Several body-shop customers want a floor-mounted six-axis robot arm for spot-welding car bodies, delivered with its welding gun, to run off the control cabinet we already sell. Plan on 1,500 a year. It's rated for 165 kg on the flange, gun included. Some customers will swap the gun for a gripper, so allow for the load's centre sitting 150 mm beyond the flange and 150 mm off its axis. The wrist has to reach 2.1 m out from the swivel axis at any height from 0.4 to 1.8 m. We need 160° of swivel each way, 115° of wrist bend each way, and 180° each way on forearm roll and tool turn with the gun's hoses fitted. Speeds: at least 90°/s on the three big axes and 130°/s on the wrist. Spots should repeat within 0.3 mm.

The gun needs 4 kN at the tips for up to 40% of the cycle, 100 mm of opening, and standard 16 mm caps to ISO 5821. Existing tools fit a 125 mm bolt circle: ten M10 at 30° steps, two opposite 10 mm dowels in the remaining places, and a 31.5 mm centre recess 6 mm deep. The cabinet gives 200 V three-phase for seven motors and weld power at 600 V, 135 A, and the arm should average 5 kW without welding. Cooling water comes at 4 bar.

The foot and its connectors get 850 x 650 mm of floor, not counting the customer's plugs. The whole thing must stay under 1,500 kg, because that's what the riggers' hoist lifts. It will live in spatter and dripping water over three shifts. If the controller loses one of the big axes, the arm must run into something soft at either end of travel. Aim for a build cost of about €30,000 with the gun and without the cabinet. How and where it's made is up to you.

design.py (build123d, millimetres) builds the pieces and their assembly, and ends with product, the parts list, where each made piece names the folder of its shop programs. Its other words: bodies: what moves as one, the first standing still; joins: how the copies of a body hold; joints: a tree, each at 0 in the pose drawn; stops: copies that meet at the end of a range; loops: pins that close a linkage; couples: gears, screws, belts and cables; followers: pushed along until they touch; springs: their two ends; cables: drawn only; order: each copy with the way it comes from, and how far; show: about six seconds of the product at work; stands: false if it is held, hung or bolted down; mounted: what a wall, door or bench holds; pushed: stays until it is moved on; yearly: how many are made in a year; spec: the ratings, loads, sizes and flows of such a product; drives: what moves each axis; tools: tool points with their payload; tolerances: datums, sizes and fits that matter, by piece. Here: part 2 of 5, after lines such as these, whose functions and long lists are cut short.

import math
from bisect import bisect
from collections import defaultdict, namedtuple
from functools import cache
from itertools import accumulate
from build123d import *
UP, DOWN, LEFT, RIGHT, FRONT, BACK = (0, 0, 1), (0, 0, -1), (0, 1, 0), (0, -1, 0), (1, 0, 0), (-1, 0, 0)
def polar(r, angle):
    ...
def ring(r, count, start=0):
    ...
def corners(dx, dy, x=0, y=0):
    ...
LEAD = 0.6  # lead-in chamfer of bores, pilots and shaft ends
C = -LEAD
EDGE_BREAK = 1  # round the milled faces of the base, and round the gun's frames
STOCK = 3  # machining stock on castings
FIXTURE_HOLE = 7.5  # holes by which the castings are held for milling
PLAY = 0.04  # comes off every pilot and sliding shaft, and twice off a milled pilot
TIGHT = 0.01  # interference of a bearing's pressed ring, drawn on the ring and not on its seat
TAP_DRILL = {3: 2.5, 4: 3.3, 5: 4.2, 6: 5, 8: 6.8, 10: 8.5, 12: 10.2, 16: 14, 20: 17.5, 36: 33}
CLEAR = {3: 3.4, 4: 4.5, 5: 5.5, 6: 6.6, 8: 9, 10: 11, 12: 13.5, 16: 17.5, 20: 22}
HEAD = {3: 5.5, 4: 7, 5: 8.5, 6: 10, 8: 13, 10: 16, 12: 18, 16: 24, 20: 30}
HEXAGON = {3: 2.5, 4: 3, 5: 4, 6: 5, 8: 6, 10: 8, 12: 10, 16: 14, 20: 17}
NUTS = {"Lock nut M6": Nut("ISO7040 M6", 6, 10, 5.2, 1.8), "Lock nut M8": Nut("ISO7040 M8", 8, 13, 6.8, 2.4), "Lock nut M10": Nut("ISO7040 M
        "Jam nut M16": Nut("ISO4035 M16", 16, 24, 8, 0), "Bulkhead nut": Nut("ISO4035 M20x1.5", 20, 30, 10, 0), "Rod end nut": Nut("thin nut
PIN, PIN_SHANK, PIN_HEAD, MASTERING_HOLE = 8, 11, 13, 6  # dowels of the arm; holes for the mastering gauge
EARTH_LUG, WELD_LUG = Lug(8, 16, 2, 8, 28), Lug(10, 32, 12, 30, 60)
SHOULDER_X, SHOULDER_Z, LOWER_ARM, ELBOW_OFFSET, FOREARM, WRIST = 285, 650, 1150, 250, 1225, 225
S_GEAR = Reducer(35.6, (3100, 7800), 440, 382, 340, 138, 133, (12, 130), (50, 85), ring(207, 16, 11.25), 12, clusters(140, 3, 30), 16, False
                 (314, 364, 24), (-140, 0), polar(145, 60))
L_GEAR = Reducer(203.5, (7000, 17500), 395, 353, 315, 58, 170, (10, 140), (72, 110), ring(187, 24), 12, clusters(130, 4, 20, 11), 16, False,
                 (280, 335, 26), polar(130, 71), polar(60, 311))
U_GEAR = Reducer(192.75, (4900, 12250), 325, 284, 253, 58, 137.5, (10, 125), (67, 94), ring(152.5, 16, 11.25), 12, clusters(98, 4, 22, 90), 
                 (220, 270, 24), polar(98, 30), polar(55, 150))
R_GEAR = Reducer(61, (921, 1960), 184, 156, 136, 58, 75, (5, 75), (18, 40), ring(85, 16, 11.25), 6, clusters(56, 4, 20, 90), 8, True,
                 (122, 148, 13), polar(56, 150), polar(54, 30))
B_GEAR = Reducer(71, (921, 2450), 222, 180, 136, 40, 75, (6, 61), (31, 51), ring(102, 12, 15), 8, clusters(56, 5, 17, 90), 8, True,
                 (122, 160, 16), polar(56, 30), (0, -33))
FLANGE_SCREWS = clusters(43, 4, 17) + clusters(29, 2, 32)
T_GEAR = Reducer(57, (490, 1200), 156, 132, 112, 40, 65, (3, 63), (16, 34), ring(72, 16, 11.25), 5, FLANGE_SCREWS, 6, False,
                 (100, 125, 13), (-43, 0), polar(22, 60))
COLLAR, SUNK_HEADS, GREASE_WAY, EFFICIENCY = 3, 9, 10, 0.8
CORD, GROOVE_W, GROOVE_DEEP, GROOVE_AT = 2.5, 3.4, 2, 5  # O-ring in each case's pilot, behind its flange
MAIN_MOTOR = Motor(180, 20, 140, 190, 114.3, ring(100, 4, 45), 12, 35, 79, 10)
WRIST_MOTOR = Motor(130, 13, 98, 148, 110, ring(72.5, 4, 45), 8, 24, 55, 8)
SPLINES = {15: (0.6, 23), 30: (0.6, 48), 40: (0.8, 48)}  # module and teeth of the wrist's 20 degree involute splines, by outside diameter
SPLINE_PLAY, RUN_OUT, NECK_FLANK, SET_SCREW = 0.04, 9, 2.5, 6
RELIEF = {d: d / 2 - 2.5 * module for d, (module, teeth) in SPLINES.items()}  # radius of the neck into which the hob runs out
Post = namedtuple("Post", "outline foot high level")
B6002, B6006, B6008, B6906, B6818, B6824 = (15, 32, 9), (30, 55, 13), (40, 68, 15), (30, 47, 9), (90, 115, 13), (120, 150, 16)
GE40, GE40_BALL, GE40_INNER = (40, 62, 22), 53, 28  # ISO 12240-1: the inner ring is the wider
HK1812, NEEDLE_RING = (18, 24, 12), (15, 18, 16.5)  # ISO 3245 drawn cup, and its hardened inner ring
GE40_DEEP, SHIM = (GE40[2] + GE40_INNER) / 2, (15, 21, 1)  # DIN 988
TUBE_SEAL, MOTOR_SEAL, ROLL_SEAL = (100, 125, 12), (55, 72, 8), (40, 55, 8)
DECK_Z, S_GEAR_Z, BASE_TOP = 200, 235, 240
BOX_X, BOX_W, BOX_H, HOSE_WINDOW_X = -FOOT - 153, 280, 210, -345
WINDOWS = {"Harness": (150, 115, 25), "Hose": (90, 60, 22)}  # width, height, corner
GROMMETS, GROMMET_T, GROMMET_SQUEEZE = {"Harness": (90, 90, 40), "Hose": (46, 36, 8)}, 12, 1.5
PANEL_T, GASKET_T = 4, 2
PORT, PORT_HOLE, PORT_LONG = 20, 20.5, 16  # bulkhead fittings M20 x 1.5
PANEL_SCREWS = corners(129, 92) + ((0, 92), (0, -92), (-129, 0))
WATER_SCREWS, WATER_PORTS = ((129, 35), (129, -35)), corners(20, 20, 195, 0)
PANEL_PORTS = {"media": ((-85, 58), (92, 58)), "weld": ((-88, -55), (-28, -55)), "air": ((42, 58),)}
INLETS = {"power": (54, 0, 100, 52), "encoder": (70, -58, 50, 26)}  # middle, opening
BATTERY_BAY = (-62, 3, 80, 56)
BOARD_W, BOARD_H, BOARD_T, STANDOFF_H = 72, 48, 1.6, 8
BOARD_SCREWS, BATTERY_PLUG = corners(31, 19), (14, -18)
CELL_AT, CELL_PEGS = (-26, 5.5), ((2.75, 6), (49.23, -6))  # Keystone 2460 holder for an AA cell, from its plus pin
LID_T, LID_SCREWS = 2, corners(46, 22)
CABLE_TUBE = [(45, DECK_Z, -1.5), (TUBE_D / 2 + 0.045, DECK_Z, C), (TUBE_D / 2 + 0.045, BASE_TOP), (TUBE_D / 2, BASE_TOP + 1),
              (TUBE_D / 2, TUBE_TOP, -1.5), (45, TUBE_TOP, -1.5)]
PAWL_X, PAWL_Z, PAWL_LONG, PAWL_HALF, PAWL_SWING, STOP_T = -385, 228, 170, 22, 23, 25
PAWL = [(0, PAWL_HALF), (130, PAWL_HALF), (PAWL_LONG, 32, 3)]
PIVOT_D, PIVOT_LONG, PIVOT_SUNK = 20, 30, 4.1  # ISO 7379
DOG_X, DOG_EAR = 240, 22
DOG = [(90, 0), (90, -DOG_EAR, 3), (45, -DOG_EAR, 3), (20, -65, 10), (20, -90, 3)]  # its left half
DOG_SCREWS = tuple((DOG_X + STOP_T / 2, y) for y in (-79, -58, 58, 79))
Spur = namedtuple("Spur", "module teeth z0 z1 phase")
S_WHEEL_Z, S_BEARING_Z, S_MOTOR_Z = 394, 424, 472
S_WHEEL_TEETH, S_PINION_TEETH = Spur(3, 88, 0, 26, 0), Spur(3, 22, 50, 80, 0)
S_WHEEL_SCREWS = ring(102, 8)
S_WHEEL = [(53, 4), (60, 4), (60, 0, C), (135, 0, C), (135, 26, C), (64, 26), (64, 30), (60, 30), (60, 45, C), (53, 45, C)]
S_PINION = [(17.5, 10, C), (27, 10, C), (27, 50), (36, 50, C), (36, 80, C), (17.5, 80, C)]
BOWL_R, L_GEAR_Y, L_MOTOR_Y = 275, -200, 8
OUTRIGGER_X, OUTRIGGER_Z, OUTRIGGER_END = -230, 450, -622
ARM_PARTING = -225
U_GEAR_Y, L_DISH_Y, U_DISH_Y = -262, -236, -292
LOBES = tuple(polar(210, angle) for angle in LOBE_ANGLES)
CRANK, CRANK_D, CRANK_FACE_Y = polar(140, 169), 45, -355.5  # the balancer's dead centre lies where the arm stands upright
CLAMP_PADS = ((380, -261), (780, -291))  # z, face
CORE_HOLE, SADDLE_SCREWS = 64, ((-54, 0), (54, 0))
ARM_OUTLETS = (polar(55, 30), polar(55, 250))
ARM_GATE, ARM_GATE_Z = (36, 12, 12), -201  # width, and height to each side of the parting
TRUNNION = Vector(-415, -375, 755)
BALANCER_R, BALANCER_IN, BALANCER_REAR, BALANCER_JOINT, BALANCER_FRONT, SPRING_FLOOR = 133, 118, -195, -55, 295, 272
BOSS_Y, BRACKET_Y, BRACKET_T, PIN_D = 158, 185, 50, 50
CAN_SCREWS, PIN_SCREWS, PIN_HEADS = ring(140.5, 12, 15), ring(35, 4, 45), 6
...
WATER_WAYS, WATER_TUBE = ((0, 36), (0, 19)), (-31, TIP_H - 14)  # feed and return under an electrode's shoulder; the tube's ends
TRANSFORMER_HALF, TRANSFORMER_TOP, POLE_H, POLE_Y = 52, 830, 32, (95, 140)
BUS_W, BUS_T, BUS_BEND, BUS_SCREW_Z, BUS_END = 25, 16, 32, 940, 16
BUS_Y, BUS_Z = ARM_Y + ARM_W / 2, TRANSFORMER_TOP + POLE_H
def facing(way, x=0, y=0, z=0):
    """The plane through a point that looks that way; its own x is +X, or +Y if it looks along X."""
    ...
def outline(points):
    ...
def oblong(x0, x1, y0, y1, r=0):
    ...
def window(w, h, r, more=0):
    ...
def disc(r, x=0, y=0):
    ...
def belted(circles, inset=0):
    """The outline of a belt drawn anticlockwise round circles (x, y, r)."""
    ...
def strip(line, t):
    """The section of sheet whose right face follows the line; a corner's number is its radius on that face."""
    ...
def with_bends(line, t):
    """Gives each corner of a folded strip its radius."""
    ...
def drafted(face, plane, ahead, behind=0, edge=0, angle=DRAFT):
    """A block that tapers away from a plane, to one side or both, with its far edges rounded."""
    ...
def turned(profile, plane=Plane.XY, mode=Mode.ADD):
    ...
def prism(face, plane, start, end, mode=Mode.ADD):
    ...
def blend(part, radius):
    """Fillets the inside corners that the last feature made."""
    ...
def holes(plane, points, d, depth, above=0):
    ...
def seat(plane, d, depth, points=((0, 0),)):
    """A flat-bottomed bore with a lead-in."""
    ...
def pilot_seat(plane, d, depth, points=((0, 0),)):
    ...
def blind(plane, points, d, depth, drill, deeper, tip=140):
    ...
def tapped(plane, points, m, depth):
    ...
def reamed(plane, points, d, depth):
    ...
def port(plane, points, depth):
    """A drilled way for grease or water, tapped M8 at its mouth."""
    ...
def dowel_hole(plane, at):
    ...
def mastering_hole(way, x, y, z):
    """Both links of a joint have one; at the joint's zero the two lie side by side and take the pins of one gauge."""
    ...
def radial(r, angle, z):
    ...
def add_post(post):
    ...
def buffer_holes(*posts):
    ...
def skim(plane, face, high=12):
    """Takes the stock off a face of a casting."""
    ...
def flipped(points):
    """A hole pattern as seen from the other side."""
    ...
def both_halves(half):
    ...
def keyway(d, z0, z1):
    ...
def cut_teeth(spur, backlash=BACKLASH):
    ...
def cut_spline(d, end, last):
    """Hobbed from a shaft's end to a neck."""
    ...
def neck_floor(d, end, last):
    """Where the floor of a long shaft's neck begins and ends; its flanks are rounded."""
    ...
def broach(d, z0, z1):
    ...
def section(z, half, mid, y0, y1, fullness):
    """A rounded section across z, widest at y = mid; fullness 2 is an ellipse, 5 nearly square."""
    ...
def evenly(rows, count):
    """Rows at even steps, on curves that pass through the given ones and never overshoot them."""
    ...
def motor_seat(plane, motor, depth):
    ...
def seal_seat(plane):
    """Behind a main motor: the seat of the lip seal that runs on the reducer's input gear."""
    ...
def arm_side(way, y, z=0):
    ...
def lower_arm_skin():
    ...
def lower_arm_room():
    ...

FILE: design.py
@cache
def make_lower_arm():
    with BuildPart() as arm:
        add(lower_arm_skin())
        add(lower_arm_room(), mode=Mode.SUBTRACT)
        add(drafted(oblong(-ARM_GATE[0] / 2, ARM_GATE[0] / 2, ARM_GATE_Z - 5, ARM_GATE_Z + 10), arm_side(RIGHT, ARM_PARTING), *ARM_GATE[1:]))
        split(bisect_by=facing(UP, z=ARM_GATE_Z))
        for gear, z, y, dish in ((L_GEAR, 0, L_GEAR_Y, L_DISH_Y), (U_GEAR, LOWER_ARM, U_GEAR_Y, U_DISH_Y)):
            pilot_seat(arm_side(LEFT, y + 7, z), gear.carrier, 7)
            floor = arm_side(RIGHT, dish, z)
            holes(floor, flipped(gear.out_holes), 27, 0, above=4)
            holes(floor, flipped(gear.out_holes), CLEAR[gear.out_m], 40)
            holes(floor, ARM_OUTLETS, 8, 40, above=4)
            dowel_hole(arm_side(LEFT, y, z), gear.dowel)
        mastering_hole(FRONT, 200, -212, 0)
        mastering_hole(BACK, -159, -272, LOWER_ARM)
        seat(facing(RIGHT, CRANK[0], CRANK_FACE_Y, CRANK[1]), CRANK_D, 62)
        holes(arm_side(RIGHT, ARM_PARTING - 12), LOBES, FIXTURE_HOLE, 90)
        skim(arm_side(RIGHT, CRANK_FACE_Y), disc(44, *CRANK))
        for z, face in CLAMP_PADS:
            skim(arm_side(RIGHT, face, z), oblong(-80, 80, -52, 52))
            tapped(arm_side(RIGHT, face, z), SADDLE_SCREWS, 8, 15)
    return arm.part


# ---------------------------------------------------------------- Balancer
@cache
def balancer_housing_skin():
    rear = BALANCER_JOINT - STOCK
    with BuildPart() as skin:
        turned([(0, rear), (150, rear), (150, rear + 26, 4), (BALANCER_R, rear + 32, 6), (BALANCER_R, BALANCER_FRONT - 8, 14), (46, BALANCER_FRONT, 5),
                (42, BALANCER_FRONT + 10 + STOCK), (0, BALANCER_FRONT + 10 + STOCK)])
        for way in (LEFT, RIGHT):
            turned([(0, 100), (50, 100), (44, BOSS_Y + STOCK), (0, BOSS_Y + STOCK + 3)], facing(way))
            blend(skin, 5)
        for side in (-1, 1):
            add(drafted(oblong(side * 128 - 20, side * 128 + 20, 70, 215, 14), Plane.YZ, 42, 42, edge=8, angle=3))
            blend(skin, 12)
        for way in (LEFT, RIGHT):
            add(drafted(oblong(-27, 27, -58, 58, 12), facing(way, z=142.5).offset(150), 1, 14, angle=20), mode=Mode.SUBTRACT)
    return skin.part


@cache
def balancer_housing_room():
    with BuildPart() as room:
        turned([(0, BALANCER_JOINT - STOCK), (BALANCER_IN, BALANCER_JOINT - STOCK), (BALANCER_IN, 50), (BALANCER_IN + 4, 70), (BALANCER_IN + 4, SPRING_FLOOR, 6),
                *(corner for r, z in SPRING_STEPS for corner in ((r, SPRING_FLOOR - z), (r - 1, SPRING_FLOOR - z - 8, 1))),
                (24.5, SPRING_FLOOR - 24), (24.5, BALANCER_FRONT + 10 + STOCK), (0, BALANCER_FRONT + 10 + STOCK)])
    return room.part


@cache
def make_balancer_housing():
    with BuildPart() as housing:
        add(balancer_housing_skin())
        add(balancer_housing_room(), mode=Mode.SUBTRACT)
        joint, nose = facing(DOWN, z=BALANCER_JOINT), facing(UP, z=BALANCER_FRONT + 10)
        skim(joint, disc(155))
        pilot_seat(joint, CAN_PILOT, 6)
        tapped(joint, CAN_SCREWS, 8, 15)
        holes(nose, VENTS, FIXTURE_HOLE, 45)
        skim(nose, disc(50))
        seat(nose, *WIPER[1:])
        seat(nose.offset(-WIPER[2]), ROD_BUSH[1], 55)
        for side, way in ((1, LEFT), (-1, RIGHT)):
            boss = facing(way, y=side * BOSS_Y)
            skim(boss, disc(50))
            seat(boss, GE40[1], GE40_DEEP)
            holes(boss, [(0, 0)], 54, GE40_INNER + 2)
    return housing.part


@cache
def balancer_can_skin():
    high = BALANCER_JOINT - BALANCER_REAR
    with BuildPart() as skin:
        turned([(0, -8), (150, -8), (149, CAN_FLANGE_T + STOCK), (BALANCER_R, CAN_FLANGE_T + STOCK, 3), (129, high, 20), (48, high, 4), (44, high + 5, 3), (0, high + 5)])
    return skin.part


@cache
def balancer_can_room():
    high = BALANCER_JOINT - BALANCER_REAR
    with BuildPart() as room:
        turned([(0, -8), (116, -8), (116, 8), (122, 24), (119, high - 11, 12), (21, high - 11), (21, high + 5), (0, high + 5)])
    return room.part


@cache
def make_balancer_can():
    with BuildPart() as can:
        add(balancer_can_skin())
        add(balancer_can_room(), mode=Mode.SUBTRACT)
        skim(facing(DOWN, z=-5), disc(155))
        turned([(CAN_PILOT / 2 - PLAY, 0), (CAN_PILOT / 2 - PLAY, -6), (155, -6), (155, 0)], mode=Mode.SUBTRACT)
        turned([(BALANCER_R + 0.5, CAN_FLANGE_T), (155, CAN_FLANGE_T), (155, 20), (BALANCER_R + 0.5, 20)], mode=Mode.SUBTRACT)
        holes(facing(DOWN), CAN_SCREWS, CLEAR[8], 13)
        holes(facing(DOWN), VENTS, FIXTURE_HOLE, 150)
        seat(facing(UP, z=BALANCER_JOINT - BALANCER_REAR + 5), 48, 20)
    return can.part


@cache
def trunnion_bracket_skin():
    foot = OUTRIGGER_X - TRUNNION.X
    leg = [(0, 0, 58), (foot - 22, BRACKET_DROP + 52, 48), (foot + 22, BRACKET_DROP + 52, 48)]
    with BuildPart() as skin:
        add(drafted(belted(leg), Plane.XZ, 21, 21, edge=7))
        web = [(foot - 118, BRACKET_DROP + 10, 5), (foot + 118, BRACKET_DROP + 10, 5), (foot - 70, BRACKET_DROP + 150, 20)]
        add(drafted(outline(web), Plane.XZ, 14, 14, edge=3))
        for side in (-1, 1):
            panel = belted([(50, -78, 26), (foot - 24, BRACKET_DROP + 72, 34)])
            add(drafted(panel, Plane.XZ.offset(side * 25), 10, 10, edge=5, angle=8), mode=Mode.SUBTRACT)
        add(drafted(disc(52), Plane.XZ, BRACKET_T / 2 + STOCK, BRACKET_T / 2 + STOCK, angle=3))
        blend(skin, 3)
        add(drafted(oblong(foot - 124, foot + 124, BRACKET_DROP - 6, BRACKET_DROP + 33, 6), Plane.XZ, 58, 58, edge=3, angle=1))
    return skin.part


@cache
def make_trunnion_bracket():
    with BuildPart() as bracket:
        add(trunnion_bracket_skin())
        split(bisect_by=facing(UP, z=BRACKET_DROP))
        for side, way in ((1, LEFT), (-1, RIGHT)):
            skim(facing(way, y=side * BRACKET_T / 2), disc(56))
            seat(facing(way, y=side * BRACKET_T / 2), PIN_D, BRACKET_T)
        holes(facing(RIGHT, y=-BRACKET_T / 2), BRACKET_HOLES, FIXTURE_HOLE, BRACKET_T)
        top = facing(UP, z=BRACKET_DROP + 30)
        holes(top, BRACKET_SCREWS, 27, 0, above=5)
        holes(top, BRACKET_SCREWS, CLEAR[16], 30)
        tapped(facing(RIGHT, y=-BRACKET_T / 2), PIN_SCREWS, 8, 16)
        tapped(facing(LEFT, y=BRACKET_T / 2), PIN_SCREWS, 8, 16)
    return bracket.part


# ---------------------------------------------------------------- Elbow casing and forearm
def elbow(way, y):
    return facing(way, ELBOW_OFFSET, y, 0)


CASE_WEB = [(ELBOW_OFFSET, 0, ELBOW_R), (112, 262, 48)]
CROSS_RIB_T, CROSS_RIB_WINDOW = 22, (22, 160, -95)  # ties the gear case's rim to the web and its flange; the core passes through the window
ELBOW_POST = Post(U_POST, facing(RIGHT, y=-155), 108, 77)
ELBOW_STOPS = ELBOW_POST, ELBOW_POST._replace(outline=U_POST[3:] + U_POST[:3])  # one post, seen from each of its two buffers


@cache
def elbow_casing_skin():
    with BuildPart() as hollow:
        add(drafted(belted(CASE_WEB, 19), facing(RIGHT), 130, 150, edge=8))
        add(drafted(belted([(165, 178, 24), (196, 196, 10), (170, 226, 12)]), facing(RIGHT, y=-100), 42, edge=5))
        prism(oblong(0, 300, -200, 200) - disc(*CROSS_RIB_WINDOW), facing(UP, z=CASE_REAR + 2), 0, CROSS_RIB_T, Mode.SUBTRACT)
    with BuildPart() as shell:
        add(drafted(belted(CASE_WEB), facing(RIGHT, y=-100), 62, 200, edge=8))
        split(bisect_by=Plane(origin=(ELBOW_OFFSET, -45, 0), z_dir=(-0.1, -1, 0.3)))
        prism(oblong(-200, 157, -142, 300), Plane.XY, -200, CASE_REAR + 2, Mode.SUBTRACT)
        prism(outline([(150, -142), (185, -142, 60), (400, -60), (150, -60)]), Plane.XY, -200, -90, Mode.SUBTRACT)
        add(hollow.part, mode=Mode.SUBTRACT)
    with BuildPart() as skin:
        prism(belted(CASE_OUTLINE), Plane.XY, CASE_REAR - STOCK, CASE_FRONT + STOCK)
        for z in (268, 298):
            add(drafted(oblong(-134, -105, z - 9, z + 9, 6), Plane.XZ, 62, 95, edge=3, angle=1))
        add(shell.part)
        add_post(ELBOW_POST)
        turned([(0, U_SEAT_Y - STOCK), (ELBOW_R - 6, U_SEAT_Y - STOCK), (ELBOW_R - 4, -128, 10), (140, U_MOTOR_Y - 3, 10), (0, U_MOTOR_Y - 3)], elbow(LEFT, 0))
        add(drafted(oblong(-91, 91, -91, 91, 22), elbow(LEFT, U_MOTOR_Y - 6), 6 + STOCK, angle=5))
    return skin.part


@cache
def elbow_casing_room():
    with BuildPart() as room:
        add(drafted(belted(CASE_OUTLINE, 21), facing(UP, z=CASE_REAR - STOCK), 76, edge=8))
        prism(disc(FOREARM_PILOT / 2 - STOCK), Plane.XY, 280, CASE_FRONT + STOCK)
        turned([(0, U_SEAT_Y - STOCK), (139, U_SEAT_Y - STOCK), (138, -138), (132, -138), (131, -120, 3), (0, -120)], elbow(LEFT, 0))
    return room.part


def harness_arm_plane():
    return facing(RIGHT, HARNESS_ARM_AT[0], -CASE_HALF, HARNESS_ARM_AT[1]).rotated((0, HARNESS_ARM_TILT, 0))


def junction_plane():
    return facing(LEFT, JUNCTION_AT[0], CASE_HALF, JUNCTION_AT[1])


@cache
def make_elbow_casing():
    with BuildPart() as casing:
        add(elbow_casing_skin())
        add(elbow_casing_room(), mode=Mode.SUBTRACT)
        rear, front = facing(DOWN, z=CASE_REAR), facing(UP, z=CASE_FRONT)
        skim(rear, belted(CASE_OUTLINE, -1), 4)
        tapped(rear, PLATE_SCREWS, 6, 15)
        reamed(rear, PLATE_DOWELS, 8, 12)
        skim(front, belted(CASE_OUTLINE, -1), 4)
        pilot_seat(front, FOREARM_PILOT, 32)
        tapped(front, FOREARM_SCREWS, 12, 22)
        tapped(front, DRUM_RING_SCREWS, 6, 13)
        dowel_hole(front, FOREARM_DOWEL)
        face, pad = elbow(RIGHT, U_SEAT_Y), elbow(LEFT, U_MOTOR_Y)
        skim(face, disc(ELBOW_R))
        pilot_seat(face, U_GEAR.pilot, 33)
        tapped(face, U_GEAR.case_holes, U_GEAR.case_m, 21)
        skim(pad, oblong(-92, 92, -92, 92, 20), 4)
        motor_seat(pad, MAIN_MOTOR, 6)
        seal_seat(pad)
        holes(pad, ELBOW_PORTS, 8, 30)
        holes(face, flipped(WEB_HOLES), FIXTURE_HOLE, 60)
        holes(front, RIB_HOLES, CLEAR[5], 70)
        tapped(harness_arm_plane(), HARNESS_ARM_SCREWS, 8, 14)
        tapped(junction_plane(), JUNCTION_SCREWS, 8, 14)
        buffer_holes(*ELBOW_STOPS)
        mastering_hole(DOWN, ELBOW_OFFSET, -145, -ELBOW_R)
    return casing.part


FOREARM_REAR, R_INLET = CASE_FRONT - 13, facing(FRONT, 92, 0, ROLL_SEAL_Z + 8)


@cache
def forearm_skin():
    flange = CASE_FRONT + FOREARM_FLANGE_T + STOCK
    with BuildPart() as skin:
        turned([(0, FOREARM_REAR - STOCK), (65, FOREARM_REAR - STOCK), (66, CASE_FRONT - 5), (104, CASE_FRONT - 2), (104, flange - 1), (79, flange + 1),
                (78, 560, 40), (FOREARM_R, 590, 40), (FOREARM_R, COLLAR_Z - 22, 25), (92, COLLAR_Z, 6), (92, R_SEAT_Z + STOCK), (0, R_SEAT_Z + STOCK)])
    return skin.part


@cache
def forearm_room():
    with BuildPart() as room:
        turned([(0, FOREARM_REAR - STOCK), (30, FOREARM_REAR - STOCK), (30, 328), (62, 345, 12), (63, 555, 40), (57, 585, 40), (57, COLLAR_Z, 15),
                (24, COLLAR_Z), (24, ROLL_SEAL_Z), (68, ROLL_SEAL_Z, 3), (68, 911), (75, 911), (75, R_SEAT_Z + STOCK), (0, R_SEAT_Z + STOCK)])
    return room.part


@cache
def make_forearm():
    flange = CASE_FRONT + FOREARM_FLANGE_T
    with BuildPart() as forearm:
        add(forearm_skin())
        add(forearm_room(), mode=Mode.SUBTRACT)
        rear, front = facing(DOWN, z=FOREARM_REAR), facing(UP, z=R_SEAT_Z)
        skim(rear, disc(70))
        pilot = FOREARM_PILOT / 2 - PLAY
        turned([(pilot, FOREARM_REAR + LEAD), (pilot - LEAD, FOREARM_REAR), (110, FOREARM_REAR), (110, CASE_FRONT), (pilot, CASE_FRONT)], mode=Mode.SUBTRACT)
        turned([(80, flange), (110, flange), (110, flange + 8), (80, flange + 8)], mode=Mode.SUBTRACT)
        seat(rear, B6008[1], B6008[2])
        tapped(rear, BEARING_KEEPERS, 5, 12)
        holes(facing(DOWN, z=CASE_FRONT), FOREARM_SCREWS, CLEAR[12], FOREARM_FLANGE_T)
        skim(front, disc(95))
        pilot_seat(front, R_GEAR.pilot, 37)
        tapped(front, R_GEAR.case_holes, R_GEAR.case_m, 15)
        seat(facing(UP, z=ROLL_SEAL_Z), *ROLL_SEAL[1:])
        reamed(facing(DOWN, z=CASE_FRONT), [FOREARM_DOWEL], PIN, PIN_HEAD + 1)
        port(R_INLET, [(0, 0)], 30)
        mastering_hole(BACK, -92, 0, ROLL_SEAL_Z)
    return forearm.part


# ---------------------------------------------------------------- Wrist castings
WRIST_FOOT = R_GEAR_Z - FOREARM - 3
T_INLET, CHEEK_OUTLET = facing(RIGHT, 0, -85, 145), facing(DOWN, 0, 95, -CHEEK_R)
R_OUTLET, B_OUTLET = radial(77, -30, WRIST_FOOT + 14), facing(LEFT, 0, 54.5, -120)


@cache
def wrist_base_skin():
    with BuildPart() as skin:
        add(Solid.make_loft([section(z, x, 0, y, -y, n) for z, x, y, n in evenly(NECK_ROWS, 14)]))
        turned([(0, WRIST_FOOT - STOCK), (77, WRIST_FOOT - STOCK), (77, -216, 3), (60, -208), (0, -208)])
        blend(skin, 12)
        side = HEAD_HALF + STOCK
        turned([(0, -side), (HEAD_R, -side), (HEAD_R, side), (0, side)], facing(LEFT).rotated((0, -90, 0)))
        blend(skin, 20)
        add(drafted(oblong(50, CARRIER_PAD + STOCK, WRIST_FOOT + 3, CARRIER[0][1] + 1, 4), Plane.YZ, 35, 35, edge=3))
    return skin.part


@cache
def wrist_base_room():
    with BuildPart() as room:
        turned([(0, WRIST_FOOT - STOCK), (NECK_BORE / 2, WRIST_FOOT - STOCK), (NECK_BORE / 2, 0), (0, 0)])
        turned([(0, -70), (43, -70), (43, 43, 3), (20, 43), (20, 70), (0, 70)], facing(LEFT).rotated((0, -90, 0)))
    return room.part


@cache
def make_wrist_base():
    with BuildPart() as wrist:
        add(wrist_base_skin())
        add(wrist_base_room(), mode=Mode.SUBTRACT)
        foot, right, left = facing(DOWN, z=WRIST_FOOT), facing(RIGHT, y=-HEAD_HALF), facing(LEFT, y=HEAD_HALF)
        for face, gear in ((foot, R_GEAR), (right, B_GEAR)):
            skim(face, disc(80))
            pilot_seat(face, gear.carrier, 3)
            tapped(face.offset(-3), gear.out_holes, gear.out_m, 17)
            dowel_hole(face.offset(-3), gear.dowel)
        seat(foot.offset(-3), BEVEL_SEAT, BEVEL_SEAT_DEEP)
        holes(foot, [R_GEAR.way], CLEAR[6], 18)
        port(R_OUTLET, [(0, 0)], 23)
        holes(B_OUTLET, [(0, 0)], 15, 0, above=5)
        port(B_OUTLET, [(0, 0)], 20)
        mastering_hole(BACK, -77, 0, WRIST_FOOT + 14)
        mastering_hole(BACK, -HEAD_R, 45, 0)
        skim(left, disc(80))
        seat(left, NOSE_D, 20)
        holes(left, TRUNNION_SCREWS, 6, 18)
        pad = facing(LEFT, y=CARRIER_PAD)
        skim(pad, oblong(-40, 40, 0, 5 - WRIST_FOOT))
        tapped(pad, flipped(CARRIER_SCREWS), 8, 15)
    return wrist.part


def cheek(inset=0):
    return belted([(0, 0, CHEEK_R), (0, -CROSS_Z, CHEEK_R)], inset)


@cache
def wrist_fork_skin():
    with BuildPart() as bridge:  # its V leaves room for the neck at both ends of the bend
        prism(outline([(-12, 76, 10), (12, 76, 10), (77, 131, 20), (77, 160), (-77, 160), (-77, 131, 20)]), Plane.XZ, -70, 70)
        prism(oblong(-76, 76, -90, 90, 60), Plane.XY, 0, 200, Mode.INTERSECT)
    with BuildPart() as skin:
        turned([(0, 118), (58, 118), (78, 136, 8), (78, T_SEAT_Z + STOCK), (0, T_SEAT_Z + STOCK)])
        add(bridge.part)
        add(drafted(belted([(0, 0, 114), (0, 122, 50)]), facing(RIGHT, y=-75), 10, 75 - CHEEK_IN, edge=4))
        prism(disc(111), Plane.XZ, 80, STOCK - B_SEAT_Y)
        add(drafted(cheek(), facing(LEFT, y=90), CHEEK_Y + STOCK - 90, 90 - CHEEK_IN, edge=3))
    return skin.part


@cache
def wrist_fork_room():
    with BuildPart() as room:
        prism(disc(B_GEAR.pilot / 2 - STOCK), Plane.XZ, CHEEK_IN - 0.5, 95)
        prism(disc(53), facing(LEFT), CHEEK_IN - 1, GEAR_FLOOR + 1)
        prism(cheek(17), facing(LEFT), GEAR_FLOOR, CHEEK_Y + 5)
        prism(disc(20), facing(LEFT, z=CROSS_Z), -45, GEAR_FLOOR + 1)
        turned([(0, CROSS_Z), (26, CROSS_Z), (26, 136), (50, 140), (50, 146), (63, 146), (63, T_SEAT_Z + 5), (0, T_SEAT_Z + 5)])
    return room.part


@cache
def make_wrist_fork():
    with BuildPart() as fork:
        add(wrist_fork_skin())
        add(wrist_fork_room(), mode=Mode.SUBTRACT)
        right, left, nose = facing(RIGHT, y=B_SEAT_Y), facing(LEFT, y=CHEEK_Y), facing(UP, z=T_SEAT_Z)
        skim(right, disc(115))
        pilot_seat(right, B_GEAR.pilot, -B_SEAT_Y - CHEEK_IN + 1)
        tapped(right, B_GEAR.case_holes, B_GEAR.case_m, 16)
        skim(left, cheek(-2))
        tapped(left, COVER_SCREWS, 6, 13)
        seat(facing(LEFT, y=GEAR_FLOOR), B6818[1], B6818[2] + 1)
        cross = facing(LEFT, 0, GEAR_FLOOR, CROSS_Z)
        seat(cross, 72, 8)
        seat(cross.offset(-8), NOSE_D, 62)
        tapped(cross.offset(-8), CARTRIDGE_SCREWS, 5, 9)
        skim(nose, oblong(-90, 90, -90, 79), 20)
        pilot_seat(nose, T_GEAR.pilot, 32)
        tapped(nose, T_GEAR.case_holes, T_GEAR.case_m, 9)
        port(T_INLET, [(0, 0)], 38)
        port(CHEEK_OUTLET, [(0, 0)], 22)
        mastering_hole(BACK, -CHEEK_R, 75, 0)
        mastering_hole(BACK, -78, 0, 139)  # its gauge lies on the tool flange's flat
    return fork.part


# ---------------------------------------------------------------- Gears, shafts and other turned pieces
def make_cable_tube():
    with BuildPart() as tube:
        turned(CABLE_TUBE)
    return tube.part


def make_centre_wheel():
    with BuildPart() as wheel:
        turned(S_WHEEL)
        top = facing(UP, z=S_WHEEL_TEETH.z1)
        holes(top, S_WHEEL_SCREWS, CLEAR[8], S_WHEEL_TEETH.z1)
        cut_teeth(S_WHEEL_TEETH)
    return wheel.part


def make_swivel_pinion():
    with BuildPart() as pinion:
        turned(S_PINION)
        keyway(MAIN_MOTOR.shaft, 0, S_PINION_TEETH.z1)
        cut_teeth(S_PINION_TEETH)
    return pinion.part


def pinion_teeth(axis):
    return Spur(WRIST_MODULE, PINION_TEETH[axis], MESH_Z[axis] - PLATE_Z, MESH_Z[axis] - PLATE_Z + FACE, 0)


def pinion_profile(axis):
    teeth, bore, hub, end = pinion_teeth(axis), WRIST_MOTOR.shaft / 2, 21, WRIST_MOTOR.reach + 1
    nose = [(hub, teeth.z1), (hub, end, C), (bore, end, C)] if teeth.z1 < end else [(bore, teeth.z1, C)]
    tip = teeth.module * (teeth.teeth + 2) / 2
    return [(bore, WRIST_MOTOR.shoulder, C), (hub, WRIST_MOTOR.shoulder, C), (hub, teeth.z0), (tip, teeth.z0, C), (tip, teeth.z1, C), *nose]


def make_wrist_pinion(axis):
    with BuildPart() as pinion:
        turned(pinion_profile(axis))
        keyway(WRIST_MOTOR.shaft, 0, 80)
        cut_teeth(pinion_teeth(axis))
    return pinion.part


def wheel_teeth(axis):
    return Spur(WRIST_MODULE, WHEEL_TEETH[axis], 0, FACE, 0)


def set_screw_plane(bore, z):
    return facing(FRONT, RELIEF[bore] + SET_SCREW, 0, z)


R_WHEEL_LOCK = set_screw_plane(SHAFTS["R"].d, R_WHEEL_LOCK_Z)


def make_wrist_wheel(axis):
    with BuildPart() as wheel:
        turned(WHEELS[axis])
        broach(SHAFTS[axis].d, -12, 60)
        if axis == "R":
            holes(R_WHEEL_LOCK, [(0, 0)], 5, SET_SCREW, above=7)
        cut_teeth(wheel_teeth(axis))
    return wheel.part


def make_drive_shaft(axis):
    d, bar, bore, rear, (start, end), front, splines = SHAFTS[axis]
    with BuildPart() as shaft:
        turned([(bore / 2, rear), (d / 2, rear), (d / 2, start), (bar / 2, start), (bar / 2, end), (d / 2, end), (d / 2, front), (bore / 2, front)])
        for tip, last in zip((rear, front), splines):
            z0, z1 = neck_floor(d, tip, last)
            turned([(d, z0 - NECK_FLANK), (RELIEF[d], z0 - NECK_FLANK, NECK_FLANK), (RELIEF[d], z1 + NECK_FLANK, NECK_FLANK), (d, z1 + NECK_FLANK)], mode=Mode.SUBTRACT)
            cut_teeth(Spur(*SPLINES[d], *sorted((tip, last)), 0), SPLINE_PLAY)
        if not bore:
            tapped(facing(DOWN, z=rear), [(0, 0)], 5, 11)
        if axis == "B":
            blind(facing(UP, z=front), [(0, 0)], *HK1812[1:], HK1812[1] - 0.5, 1, tip=118)
    return shaft.part


@cache
def make_cross_gear():
    with BuildPart() as gear:
        turned(CROSS_GEAR)
        broach(T_MITRE.bore, 0, CROSS_TEETH.z1)
        holes(facing(UP, z=CROSS_TEETH.z1), ring(32, 6, 30), 21, 20)
        cut_teeth(CROSS_TEETH)
    return gear.part


@cache
def make_cross_shaft():
    with BuildPart() as shaft:
        turned(CROSS_SHAFT)
        for end, last in zip((CROSS_SHAFT[0], CROSS_SHAFT[-1]), CROSS_SPLINES):
            cut_spline(T_MITRE.bore, end[1], last)
        tapped(facing(UP, z=CROSS_SHAFT[-1][1]), [(0, 0)], 5, 11)
    return shaft.part


def make_bevel_cartridge():
    with BuildPart() as cartridge:
        turned(BEVEL_CARTRIDGE)
    return cartridge.part


def make_wrist_trunnion():
    with BuildPart() as trunnion:
        turned(WRIST_TRUNNION)
        head = facing(UP, z=TRUNNION_HEADS)
        holes(head, TRUNNION_SCREWS, 11, 0, above=10)
        holes(head, TRUNNION_SCREWS, CLEAR[6], 20)
    return trunnion.part


def make_cross_cartridge():
    with BuildPart() as cartridge:
        turned(CROSS_CARTRIDGE)
        holes(facing(UP, z=CARTRIDGE_HEADS), CARTRIDGE_SCREWS, CLEAR[5], 5)
    return cartridge.part

def make_bend_cover():
    with BuildPart() as cover:
        turned(B_COVER)
        head = facing(UP, z=B_COVER_HEADS)
        holes(head, B_GEAR.case_holes, 15, 0, above=10)
        holes(head, B_GEAR.case_holes, CLEAR[8], B_COVER_HEADS)
        holes(facing(UP, z=B_COVER[-1][1]), COVER_NIPPLE, 8, 10)
    return cover.part


def make_tool_flange():
    first = [FLANGE_SCREWS[k] for k in (0, 1, 2, 3, 13, 12)]
    with BuildPart() as flange:
        turned(TOOL_FLANGE)
        face = facing(UP, z=FLANGE_T)
        for third in (0, 120, 240):
            prism(Rot(0, 0, third) * belted([(x, y, 6.5) for x, y in first]), face, -CLUSTER_DEEP, 0, Mode.SUBTRACT)
        holes(face, FLANGE_SCREWS, CLEAR[6], FLANGE_T)
        holes(face, TOOL_THREADS + TOOL_DOWELS, 10, FLANGE_T)
        holes(face, [(0, 0)], 8, FLANGE_T + 3)
        reamed(facing(DOWN), [T_GEAR.dowel], PIN, PIN_SHANK)
        split(bisect_by=facing(FRONT, -TOOL_FLAT))
    return flange.part


@cache
def make_trunnion_pin():
    with BuildPart() as pin:
        turned(TRUNNION_PIN)
        holes(facing(UP, z=PIN_HEADS), PIN_SCREWS, 14, 0, above=10)
        holes(facing(UP, z=PIN_HEADS), PIN_SCREWS, CLEAR[8], PIN_HEADS)
        port(facing(UP, z=TRUNNION_PIN[-1][1]), [(0, 0)], 81)
        holes(facing(FRONT, z=PIN_SHOULDER - GE40_INNER / 2), [(0, 0)], CLEAR[3], 0, above=GE40[0] / 2)  # to the inner ring's grease groove
    return pin.part


def make_crank_pin():
    with BuildPart() as pin:
        turned(CRANK_PIN)
        tapped(facing(UP, z=CRANK_PIN[-1][1]), [(0, 0)], 12, 28)
    return pin.part


def make_balancer_rod():
    with BuildPart() as rod:
        prism(disc(ROD_D / 2), Plane.XY, 0, ROD_LONG)
        tapped(facing(DOWN), [(0, 0)], 20, 35)
        tapped(facing(UP, z=ROD_LONG), [(0, 0)], EYE_M, EYE_SHANK[1] - EYE_REACH + 6)
    return rod.part


def make_spring_seat():
    with BuildPart() as plate:
        turned(SPRING_SEAT)
    return plate.part


def make_balancer_spring(which):
    coil = SPRINGS[which]
    with BuildPart() as spring:
        prism(disc(coil.d / 2), Plane.XY, 0, SPRING_FITTED - 2 * coil.step)
        holes(facing(DOWN), [(0, 0)], coil.d - 2 * coil.wire, SPRING_FITTED)
    return spring.part


# ---------------------------------------------------------------- Plates and sheet
def make_motor_plate():
    thick = CASE_REAR - PLATE_Z
    with BuildPart() as plate:
        prism(belted(CASE_OUTLINE, 0.5), Plane.XY, 0, thick)
        rear = facing(DOWN)
        for x, y in flipped(polar(MOTOR_R, a) for a in MOTOR_ANGLE.values()):
            pilot_seat(rear, WRIST_MOTOR.pilot, thick, [(x, y)])
            holes(rear, [(x + u, y + v) for u, v in WRIST_MOTOR.holes], WRIST_MOTOR.m, thick)
        holes(rear, PLATE_SCREWS, 11, PLATE_SUNK)
        holes(rear, PLATE_SCREWS, CLEAR[6], thick)
        holes(rear, PLATE_DOWELS + PLATE_PORTS, 8, thick)
        seat(facing(UP, z=thick), B6002[1], CASE_REAR - T_BEARING_Z)
        holes(facing(DOWN, z=T_BEARING_Z + B6002[2] - PLATE_Z), [(0, 0)], *CIRCLIP_GROOVE)
        holes(rear, [(0, 0)], 27, thick)
    return plate.part


def make_stop_dog():
    """It lies as it is cut; its edge at y = 0 bears under the table."""
    with BuildPart() as dog:
        prism(outline(both_halves(DOG)), Plane.XY, 0, STOP_T)
        holes(facing(LEFT, z=STOP_T / 2), [(y, 0) for x, y in DOG_SCREWS], CLEAR[12], DOG_EAR)
    return dog.part


def make_stop_pawl():
    with BuildPart() as pawl:
        prism(outline(PAWL + [(x, -y, *rest) for x, y, *rest in PAWL[::-1]]), Plane.XY, 0, STOP_T)
        prism(disc(PAWL_HALF), Plane.XY, 0, STOP_T)
        holes(facing(DOWN), [(0, 0)], PIVOT_D + 0.5, STOP_T)
    return pawl.part


def make_gear_cover():
    with BuildPart() as cover:
        prism(cheek(1), Plane.XY, 0, COVER_T)
        holes(facing(UP, z=COVER_T), COVER_SCREWS, CLEAR[6], COVER_T)
        middle = facing(UP, 0, -CROSS_Z / 2, COVER_T)
        holes(middle, GUIDE_SCREWS, 6, COVER_T)
        holes(middle, [(0, 0)], 8, COVER_T)
    return cover.part


def opening_outline(x, y, w, h):
    return oblong(x - w / 2, x + w / 2, y - h / 2, y + h / 2, 3)


def inlet_screws(x, y, w, h):
    return corners(w / 2 + 6, h / 2 + 1, x, y)


LID_HOLES = tuple((BATTERY_BAY[0] + x, BATTERY_BAY[1] + y) for x, y in LID_SCREWS)


def panel_outline():
    return oblong(-BOX_W / 2, BOX_W / 2, 3 - BOX_H / 2, BOX_H / 2 - 3, 5)


def make_connector_plate():
    with BuildPart() as plate:
        prism(panel_outline(), Plane.XY, 0, PANEL_T)
        face = facing(UP, z=PANEL_T)
        for opening in (*INLETS.values(), BATTERY_BAY):
            skim(Plane.XY, opening_outline(*opening))
        holes(face, PANEL_SCREWS + WATER_SCREWS, CLEAR[6], PANEL_T)
        holes(face, inlet_screws(*INLETS["power"]) + inlet_screws(*INLETS["encoder"]) + LID_HOLES, 4, PANEL_T)
        holes(face, sum(PANEL_PORTS.values(), ()), PORT_HOLE, PANEL_T)
    return plate.part


def make_panel_gasket():
    with BuildPart() as gasket:
        prism(panel_outline(), Plane.XY, 0, GASKET_T)
        skim(Plane.XY, oblong(-118, 118, -81, 81, 12))
        holes(facing(UP, z=GASKET_T), PANEL_SCREWS + WATER_SCREWS, CLEAR[6], GASKET_T)
    return gasket.part


def make_grommet(kind):
    with BuildPart() as grommet:
        prism(window(*WINDOWS[kind], GROMMET_SQUEEZE), Plane.XY, 0, GROMMET_T)
        skim(Plane.XY, window(*GROMMETS[kind]), GROMMET_T)
    return grommet.part


def make_water_plate():
    with BuildPart() as plate:
        prism(oblong(118, 240, -48, 48, 6), Plane.XY, 0, PANEL_T)
        holes(facing(UP, z=PANEL_T), WATER_SCREWS, CLEAR[6], PANEL_T)
        holes(facing(UP, z=PANEL_T), WATER_PORTS, PORT_HOLE, PANEL_T)
    return plate.part


def make_battery_lid():
    with BuildPart() as lid:
        prism(oblong(-53, 53, -33, 33, 4), Plane.XY, 0, LID_T)
        holes(facing(UP, z=LID_T), LID_SCREWS, CLEAR[4], LID_T)
        holes(facing(UP, z=LID_T), BOARD_SCREWS, 4.2, LID_T)
    return lid.part


def make_battery_board():
    with BuildPart() as board:
        prism(oblong(-BOARD_W / 2, BOARD_W / 2, -BOARD_H / 2, BOARD_H / 2), Plane.XY, 0, BOARD_T)
        holes(facing(UP, z=BOARD_T), BOARD_SCREWS, 3.2, BOARD_T)
        holes(facing(UP, *CELL_AT, BOARD_T), CELL_PEGS, 2.64, BOARD_T)
    return board.part


def folded(line, t, width):
    prism(strip(with_bends(line, t), t), Plane.XZ, -width / 2, width / 2)


@cache
def make_harness_saddle():
    with BuildPart() as saddle:
        folded(SADDLE, STRAP_T, STRAP_W)
        holes(facing(DOWN), SADDLE_SCREWS, CLEAR[8] + 0.5, STRAP_T)
    return saddle.part


@cache
def make_conduit_clip():
    with BuildPart() as clip:
        folded(CONDUIT_CLIP, STRAP_T, STRAP_W)
        holes(facing(DOWN), CLIP_SCREWS, CLEAR[6] + 0.9, STRAP_T)
    return clip.part


def make_harness_stand():
    with BuildPart() as stand:
        folded(HARNESS_STAND, BRACKET_SHEET, STAND_W)
        holes(facing(DOWN), [(0, x) for x, y in SADDLE_SCREWS], CLEAR[8], BRACKET_SHEET)
        holes(facing(DOWN, z=HARNESS_STAND[-1][1]), [(STAND_SADDLE_X, x) for x, y in SADDLE_SCREWS], CLEAR[8], BRACKET_SHEET)
    return stand.part


def make_core_cover():
    with BuildPart() as cover:
        prism(oblong(-STAND_W / 2, STAND_W / 2, -44, 44, 15), Plane.XY, 0, BRACKET_SHEET)
        holes(facing(DOWN), SADDLE_SCREWS, CLEAR[8], BRACKET_SHEET)
    return cover.part


STAY_SEAT = facing(FRONT, HARNESS_ARM[1][0], 0, STAY_Z)


def make_harness_arm():
    with BuildPart() as arm:
        folded(HARNESS_ARM, HARNESS_ARM_T, HARNESS_ARM_W)
        holes(facing(DOWN), HARNESS_ARM_SCREWS, CLEAR[8], HARNESS_ARM_T)
        holes(STAY_SEAT, STAY_SCREWS, CLEAR[8], HARNESS_ARM_T)
        holes(facing(DOWN, HARNESS_SADDLE_X, 0, HARNESS_ARM[-1][1]), SADDLE_SCREWS, CLEAR[8], HARNESS_ARM_T)
    return arm.part


def make_harness_stay():
    with BuildPart() as stay:
        prism(oblong(-HARNESS_ARM_W / 2, STAY_SADDLE + STAND_W / 2, -STAY_W / 2, STAY_W / 2, 8), Plane.XY, 0, HARNESS_ARM_T)
        holes(facing(DOWN), STAY_SCREWS, CLEAR[8], HARNESS_ARM_T)
        holes(facing(DOWN, STAY_SADDLE), SADDLE_SCREWS, CLEAR[8], HARNESS_ARM_T)
    return stay.part


def make_conduit_carrier():
    with BuildPart() as carrier:
        prism(outline(both_halves(CARRIER)), Plane.XY, 0, CARRIER_T)
        holes(facing(UP, z=CARRIER_T), CARRIER_SCREWS, CLEAR[8], CARRIER_T)
        for y in CARRIER_CLIPS:
            holes(facing(UP, 0, y, CARRIER_T), CLIP_SCREWS, 6, CARRIER_T)
    return carrier.part


JUNCTION_FACE = Plane(origin=(JUNCTION[-1][0] - BRACKET_SHEET, 0, 0), x_dir=UP, z_dir=BACK)


def make_junction_plate():
    with BuildPart() as plate:
        folded(JUNCTION, BRACKET_SHEET, JUNCTION_W)
        holes(facing(UP, z=BRACKET_SHEET), JUNCTION_SCREWS, CLEAR[8], BRACKET_SHEET)
        holes(JUNCTION_FACE, sum(JUNCTION_PORTS.values(), ()), PORT_HOLE, BRACKET_SHEET)
        holes(JUNCTION_FACE, [JUNCTION_EARTH], CLEAR[EARTH_LUG.m], BRACKET_SHEET)
        holes(Plane(JUNCTION_FACE.location * Pos(ENTRY_FRAME[:2])), ENTRY_SCREWS, 5, BRACKET_SHEET)
        skim(JUNCTION_FACE.offset(-BRACKET_SHEET), opening_outline(*ENTRY_FRAME))
    return plate.part


DRUM_ANGLES = [a + half for half in (0, 180) for a in DRUM_SCREWS]


def make_drum_ring():
    with BuildPart() as hoop:
        turned(DRUM_RING)
        holes(facing(UP, z=DRUM_RING_T), DRUM_RING_SCREWS, CLEAR[6], DRUM_RING_T)
        for angle in DRUM_ANGLES:
            tapped(radial(DRUM_R, angle, DRUM_RING_T / 2), [(0, 0)], 5, 10)
    return hoop.part


def make_drum_top_ring():
    with BuildPart() as hoop:
        turned(DRUM_TOP_RING)
        for angle in DRUM_ANGLES:
            holes(radial(DRUM_R, angle, DRUM_RING_T / 2), [(0, 0)], 5, 10)
    return hoop.part


def sector(r0, r1, start, end, low, high, mode=Mode.ADD):
    revolve(Rot(0, 0, start) * (Plane.XZ * oblong(r0, r1, low, high)), Axis.Z, end - start, mode=mode)


@cache
def make_drum_shell(inlet):
    with BuildPart() as shell:
        sector(DRUM_R, DRUM_R + DRUM_T, DRUM_GAP, 180 - DRUM_GAP, DRUM_FOOT, DRUM_TOP)
        fillet(shell.edges().filter_by(Axis.Z), DRUM_EDGE)
        for angle in DRUM_SCREWS:
            for z in DRUM_ROWS:
                holes(radial(DRUM_R + DRUM_T, angle, z), [(0, 0)], CLEAR[5], 2 * DRUM_T)
        if inlet:
            sector(DRUM_R - 1, DRUM_R + 5, *DRUM_INLET, Mode.SUBTRACT)
    return shell.part


def make_drum_collar():
    with BuildPart() as collar:
        revolve(Plane.XZ * strip(DRUM_COLLAR[::-1], GUIDE_T), Axis.Z)
        for angle in DRUM_ANGLES:
            holes(radial(DRUM_R + 6, angle, COLLAR_TOP - DRUM_ROWS[1]), [(0, 0)], CLEAR[5], 6)
    return collar.part


@cache
def make_hose_guide():
    with BuildPart() as guide:
        revolve(Plane.XZ * strip(HOSE_GUIDE[::-1], GUIDE_T), Axis.Z)
        holes(facing(UP), GUIDE_SCREWS, CLEAR[6], GUIDE_T)
        for angle in GUIDE_WINDOWS:
            skim(radial(0, angle, GUIDE_WINDOW_Z), disc(GUIDE_WINDOW / 2), 130)
    return guide.part


# ---------------------------------------------------------------- Gun
def make_gun_adapter():
    with BuildPart() as adapter:
        turned(GUN_ADAPTER)
        holes(facing(DOWN), ADAPTER_SCREWS, CLEAR[10], ADAPTER_FLOOR)
        holes(facing(DOWN), TOOL_DOWELS, 10, ADAPTER_FLOOR)
        tapped(facing(UP, z=ADAPTER_H), GUN_PLATE_SCREWS, 10, 26)
        reamed(facing(UP, z=ADAPTER_H), GUN_PLATE_PINS, GUN_PIN, 13)
    return adapter.part


def make_flange_insulator():
    with BuildPart() as insulator:
        prism(disc(GUN_PLATE / 2) - disc(68), Plane.XY, 0, FLANGE_INSULATION)
        holes(facing(UP, z=FLANGE_INSULATION), GUN_PLATE_SCREWS, SLEEVE_HOLE, FLANGE_INSULATION)
        holes(facing(UP, z=FLANGE_INSULATION), GUN_PLATE_PINS, GUN_PIN + 0.5, FLANGE_INSULATION)
    return insulator.part


@cache
def make_arm_insulator():
    with BuildPart() as insulator:
        prism(oblong(ARM_Y - 28, ARM_Y + 28, ARM_FOOT - 6, 1005, 4), Plane.XY, 0, ARM_INSULATION)
        holes(facing(UP, z=ARM_INSULATION), FRAME_ARM, SLEEVE_HOLE, ARM_INSULATION)
        holes(facing(UP, z=ARM_INSULATION), FRAME_PINS["arm"], GUN_PIN + 0.5, ARM_INSULATION)
    return insulator.part


def make_gun_plate():
    with BuildPart() as plate:
        prism(oblong(-GUN_PLATE / 2 - 4, GUN_PLATE / 2 + 4, -GUN_PLATE / 2, GUN_PLATE / 2, 25), Plane.XY, 0, GUN_PLATE_T)
        holes(facing(UP, z=GUN_PLATE_T), GUN_PLATE_SCREWS, SLEEVE_HOLE, GUN_PLATE_T)
        holes(facing(UP, z=GUN_PLATE_T), GUN_PLATE_PINS + POST_PINS, GUN_PIN, GUN_PLATE_T)
        holes(facing(UP, z=GUN_PLATE_T), POST_SCREWS, CLEAR[12], GUN_PLATE_T)
    return plate.part


POST_Z = ADAPTER_H + FLANGE_INSULATION + GUN_PLATE_T
FRAME_SIDE = facing(FRONT, FRAME_GAP / 2)


def make_gun_post():
    with BuildPart() as post:
        prism(oblong(-FRAME_GAP / 2, FRAME_GAP / 2, -POST_W / 2, POST_W / 2), Plane.XY, POST_Z, POST_Z + POST_H)
        tapped(facing(DOWN, z=POST_Z), POST_SCREWS, 12, 23)
        reamed(facing(DOWN, z=POST_Z), POST_PINS, GUN_PIN, 16)
        holes(FRAME_SIDE, FRAME_POST, CLEAR[10], FRAME_GAP)
        reamed(FRAME_SIDE, FRAME_PINS["post"], GUN_PIN, 16)
    return post.part


FRAME_BOLTS = FRAME_POST + FRAME_ACTUATOR + FRAME_TRANSFORMER + FRAME_ARM


@cache
def make_gun_frame():
    with BuildPart() as frame:
        prism(outline(GUN_FRAME), Plane.XY, 0, FRAME_T)
        skim(Plane.XY, outline(FRAME_WINDOW), FRAME_T)
        holes(facing(UP, z=FRAME_T), sum(FRAME_PINS.values(), ()), GUN_PIN, FRAME_T)
        chamfer(frame.faces().filter_by(Plane.XY).edges(), EDGE_BREAK)
        holes(facing(UP, z=FRAME_T), FRAME_BOLTS, CLEAR[10], FRAME_T)
        holes(facing(UP, z=FRAME_T), (*CONDUIT_BRACKET_SCREWS, FRAME_EARTH), 8, FRAME_T)
    return frame.part


def make_conduit_bracket():
    with BuildPart() as bracket:
        prism(oblong(0, CONDUIT_Y + 60, CONDUIT_Z - 22, CONDUIT_Z + 22, 6), Plane.XY, 0, BRACKET_SHEET)
        holes(facing(UP, z=BRACKET_SHEET), CONDUIT_BRACKET_SCREWS, CLEAR[8], BRACKET_SHEET)
        holes(facing(UP, CONDUIT_Y, CONDUIT_Z, BRACKET_SHEET), CLIP_SCREWS, CLEAR[6], BRACKET_SHEET)
    return bracket.part


Seat = namedtuple("Seat", "face side")
ARM_SEAT, HOLDER_SEAT = (Seat(face, Plane(face.location * facing(BACK, -half).location)) for face, half in (
    (facing(DOWN, 0, ELECTRODE_Y, ARM_TOP - ARM_W / 2), ARM_T / 2), (facing(UP, z=HOLDER_H), HOLDER_BACK)))
HOLDER_LUG, POLE_LUG = facing(FRONT, LUG_X, 0, LUG_Z), facing(FRONT, LUG_X, POLE_Y[1], TRANSFORMER_TOP + POLE_H / 2)
BUS_POLE, BUS_ARM = facing(UP, 0, POLE_Y[0], BUS_Z), facing(LEFT, 0, BUS_Y, BUS_SCREW_Z)
TRANSFORMER_SIDE = facing(BACK, -TRANSFORMER_HALF)


def electrode_seat(at):
    """Water is fed under the tube, rises in it to the tip, and comes back round it to the room under the shank."""
    r, drill, floor = SHANK_M / 2, (SHANK_M - SHANK_PITCH) / 2, -SOCKET_DEEP
    turned([(0, 0), (0, floor - drill * math.tan(math.radians(31))), (drill, floor), (drill, -SOCKET_THREAD), (r, -SOCKET_THREAD), (r, 0)], at.face, Mode.SUBTRACT)
    blind(at.face, [(0, 0)], 6, 0.5 - WATER_TUBE[0], TAP_DRILL[6], 4)
    blind(at.side, WATER_WAYS, 8, WAY_THREAD, TAP_DRILL[8], 3 - WAY_THREAD - at.side.origin.X)


def make_electrode_arm():
    half = ARM_W / 2
    outer = [(ARM_Y + half, ARM_FOOT), (ARM_Y + half, ARM_TOP + half, ARM_BEND + half), (ARM_TIP, ARM_TOP + half)]
    with BuildPart() as arm:
        prism(strip(outer, ARM_W), facing(FRONT), -ARM_T / 2, ARM_T / 2)
        holes(FRAME_SIDE, FRAME_ARM, SLEEVE_HOLE, FRAME_GAP)
        reamed(facing(FRONT, ARM_T / 2), FRAME_PINS["arm"], GUN_PIN, 13.5)
        tapped(BUS_ARM, [(0, 0)], 10, 15)
        electrode_seat(ARM_SEAT)
    return arm.part


def make_bus_bar():
    outer = [(POLE_Y[0] + BUS_END, BUS_Z), (BUS_Y, BUS_Z, BUS_BEND + BUS_T / 2), (BUS_Y, BUS_SCREW_Z + BUS_END)]
    with BuildPart() as bar:
        prism(strip(outer[::-1], BUS_T), facing(FRONT), -BUS_W / 2, BUS_W / 2)
        for end in (BUS_POLE, BUS_ARM):
            holes(end, [(0, 0)], CLEAR[10], 0, above=BUS_T)
    return bar.part


def make_electrode_holder():
    with BuildPart() as holder:
        prism(oblong(-HOLDER_BACK, LUG_X, -HOLDER_W / 2, HOLDER_W / 2), Plane.XY, 0, HOLDER_H)
        tapped(facing(DOWN), [(0, 0)], 16, 19.5)
        tapped(HOLDER_LUG, [(0, 0)], WELD_LUG.m, 19)
        electrode_seat(HOLDER_SEAT)
    return holder.part


@cache
def make_electrode():
    with BuildPart() as electrode:
        turned(ELECTRODE)
        skim(facing(DOWN), disc(SHANK_M) - disc(SHANK_RELIEF[0] / 2), SHANK_RELIEF[1])
        holes(facing(DOWN), [(0, 0)], SHANK_BORE, TIP_H, above=SHANK_THREAD)
        for way, side in ((LEFT, -1), (RIGHT, 1)):
            split(bisect_by=facing(way, y=side * SHANK_FLATS / 2))
    return electrode.part


# ---------------------------------------------------------------- Bought parts
def hexagon(across):
    return outline(ring(across / math.sqrt(3), 6))


@cache
def cap_screw(m, length):
    with BuildPart() as screw:
        turned([(0, -length), (m / 2, -length, -min(0.6, m / 8)), (m / 2, 0), (HEAD[m] / 2, 0), (HEAD[m] / 2, m, -m / 10), (0, m)])
        skim(facing(UP, z=0.45 * m), hexagon(HEXAGON[m]), m)
    return screw.part


@cache
def nut(name):
    size = NUTS[name]
    with BuildPart() as body:
        prism(hexagon(size.across), Plane.XY, 0, size.high)
        prism(disc(0.44 * size.across), Plane.XY, 0, size.high + size.insert)
        holes(facing(DOWN), [(0, 0)], size.m, size.high + size.insert)
    return body.part


@cache
def sleeve(bore, outside, width):
    with BuildPart() as body:
        turned([(bore / 2, 0), (outside / 2, 0, -0.3), (outside / 2, width, -0.3), (bore / 2, width)])
    return body.part


def bore_circlip():
    with BuildPart() as clip:
        prism(disc(CIRCLIP[1] / 2) - disc(CIRCLIP[0] / 2), Plane.XY, 0, CIRCLIP[2])
        skim(Plane.XY, oblong(0, CIRCLIP[1], -4, 4))
    return clip.part


@cache
def diamond_pin(d=PIN, head=PIN_HEAD, shank=PIN_SHANK):
    """Relieved toward the other dowel, so that their spacing needn't be exact."""
    long, short = 0.65 * d, 0.375 * d
    with BuildPart() as pin:
        prism(outline([(long, 0), (0, short), (-long, 0), (0, -short)]), Plane.XY, 0, head)
        add(sleeve(0, d - PLAY, head + shank), mode=Mode.INTERSECT)
        add(Pos(0, 0, head) * sleeve(0, d + 2 * TIGHT, shank))
    return pin.part


@cache
def inner_ring(bore, outside, width):
    """With its balls."""
    track, ball = (bore + outside) / 4, 0.14 * (outside - bore)
    with BuildPart() as race:
        add(sleeve(bore - TIGHT, bore + 0.32 * (outside - bore), width))
        with Locations((0, 0, width / 2)), PolarLocations(track, int(1.8 * track / ball)):
            Sphere(ball)
    return race.part


@cache
def outer_ring(bore, outside, width, tight=0):
    with BuildPart() as race:
        add(sleeve(bore + 0.68 * (outside - bore), outside + tight, width))
        with Locations((0, 0, width / 2)):
            Torus((bore + outside) / 4, 0.14 * (outside - bore) + PLAY, mode=Mode.SUBTRACT)
    return race.part


@cache
def joint_ball(bore, across, width):
    """The inner ring of a spherical plain bearing."""
    with BuildPart() as ball:
        with Locations((0, 0, width / 2)):
            Sphere(across / 2)
        add(sleeve(bore, across + 2, width), mode=Mode.INTERSECT)
    return ball.part


@cache
def joint_socket(outside, across, width):
    with BuildPart() as socket:
        add(sleeve(0, outside, width))
        with Locations((0, 0, width / 2)):
            Sphere(across / 2 + PLAY, mode=Mode.SUBTRACT)
    return socket.part


@cache
def lip_seal(bore, outside, width):
    r, big = bore / 2, outside / 2 + 0.1
    with BuildPart() as seal:
        turned([(r + 1, 0), (big, 0), (big, width, C), (big - 2, width), (big - 2, 2), (r + 3, 2), (r + 3, width - 1), (r, width - 1), (r, width - 3)])
    return seal.part


@cache
def o_ring(gear):
    with BuildPart() as seal:
        Torus(gear.pilot / 2 - GROOVE_DEEP + CORD / 2, CORD / 2)
    return seal.part


def groove_z(gear):
    return gear.flange_z[0] - GROOVE_AT if gear is B_GEAR else gear.flange_z[1] + GROOVE_AT


def main_bearing_levels(gear):
    return gear.case_z[0] + 8, min(gear.case_z[1] - 6, gear.length - (SUNK_HEADS + 1) * gear.through) - gear.bearing[2]


def reducer_case(gear):
    """Its ring of pins lies between the two main bearings."""
    inside, pilot, z = gear.carrier / 2 + 0.5, (gear.pilot - PLAY) / 2, groove_z(gear)
    (front, rear), (low, high), (bore, _, width), (first, second) = gear.case_z, gear.flange_z, gear.bearing, main_bearing_levels(gear)
    with BuildPart() as case:
        turned([(inside, front), (pilot, front, -1), (pilot, low), (gear.flange / 2, low, C), (gear.flange / 2, high, C), (pilot, high), (pilot, rear, -1), (inside, rear),
                (inside, second), (bore / 2 + 2, second), (bore / 2 + 2, first + width), (inside, first + width)])
        for level in (first, second):
            prism(disc(gear.bearing[1] / 2), Plane.XY, level, level + width, Mode.SUBTRACT)
        if gear is B_GEAR:  # here the case turns, and its end wall carries the input gear's tail
            turned([(inside, rear), (76, rear), (76, gear.length + 8, -2), (19.1, gear.length + 8), (19.1, gear.length + 1), (inside, gear.length + 1)])
            holes(facing(UP, z=gear.length + 8), (*gear.out_holes, gear.way), HEAD[gear.out_m] + 2, 7)
        floor = gear.pilot / 2 - GROOVE_DEEP
        turned([(floor, z - GROOVE_W / 2), (pilot + 1, z - GROOVE_W / 2), (pilot + 1, z + GROOVE_W / 2), (floor, z + GROOVE_W / 2)], mode=Mode.SUBTRACT)
        holes(facing(UP, z=high), gear.case_holes, CLEAR[gear.case_m], high - low)
    return case.part


def collar_levels(gear):
    return 0.6 * gear.length, 0.6 * gear.length + 10


def collar(gear, plane=Plane.XY):
    low, high = collar_levels(gear)
    turned([(gear.bore / 2 - 2, low), (gear.bore / 2 + COLLAR, low), (gear.bore / 2 + COLLAR, high), (gear.bore / 2 - 2, high)], plane)


def thread_depth(gear):
    return 1.75 * gear.out_m + 2


def reducer_carrier(gear):
    r, hole, (bore, _, width), (first, second) = (gear.carrier - PLAY) / 2, gear.bore / 2, gear.bearing, main_bearing_levels(gear)
    waist, (low, high) = bore / 2 - PLAY, collar_levels(gear)
    with BuildPart() as carrier:
        turned([(hole, 0, C), (r, 0, -1), (r, first - PLAY), (waist, first - PLAY), (waist, second + width + PLAY), (r, second + width + PLAY), (r, gear.length, -1),
                (hole, gear.length, C), (hole, high + 0.1), (hole + COLLAR + 0.05, high + 0.1), (hole + COLLAR + 0.05, low - 0.1), (hole, low - 0.1)])
        if gear.through:
            holes(facing(UP, z=gear.length), gear.out_holes, CLEAR[gear.out_m], gear.length)
            holes(facing(UP, z=gear.length), gear.out_holes, HEAD[gear.out_m] + 0.5, SUNK_HEADS)
        else:
            holes(facing(DOWN), flipped(gear.out_holes), gear.out_m, thread_depth(gear))
        holes(Plane.XY, [gear.dowel], PIN, 0, above=PIN_HEAD + 1)
        holes(Plane.XY, [gear.way], GREASE_WAY, 0, above=gear.length)
    return carrier.part


def swivel_input():
    top = S_WHEEL_Z - S_GEAR_Z
    with BuildPart() as gear:
        turned([(53, 70), (68, 70), (68, top - 14), (112, top - 14), (112, top), (60 - PLAY / 2, top), (60 - PLAY / 2, top + 3.5, C), (53, top + 3.5)])
        collar(S_GEAR)
        holes(facing(UP, z=top), S_WHEEL_SCREWS, 8, 14)
    return gear.part
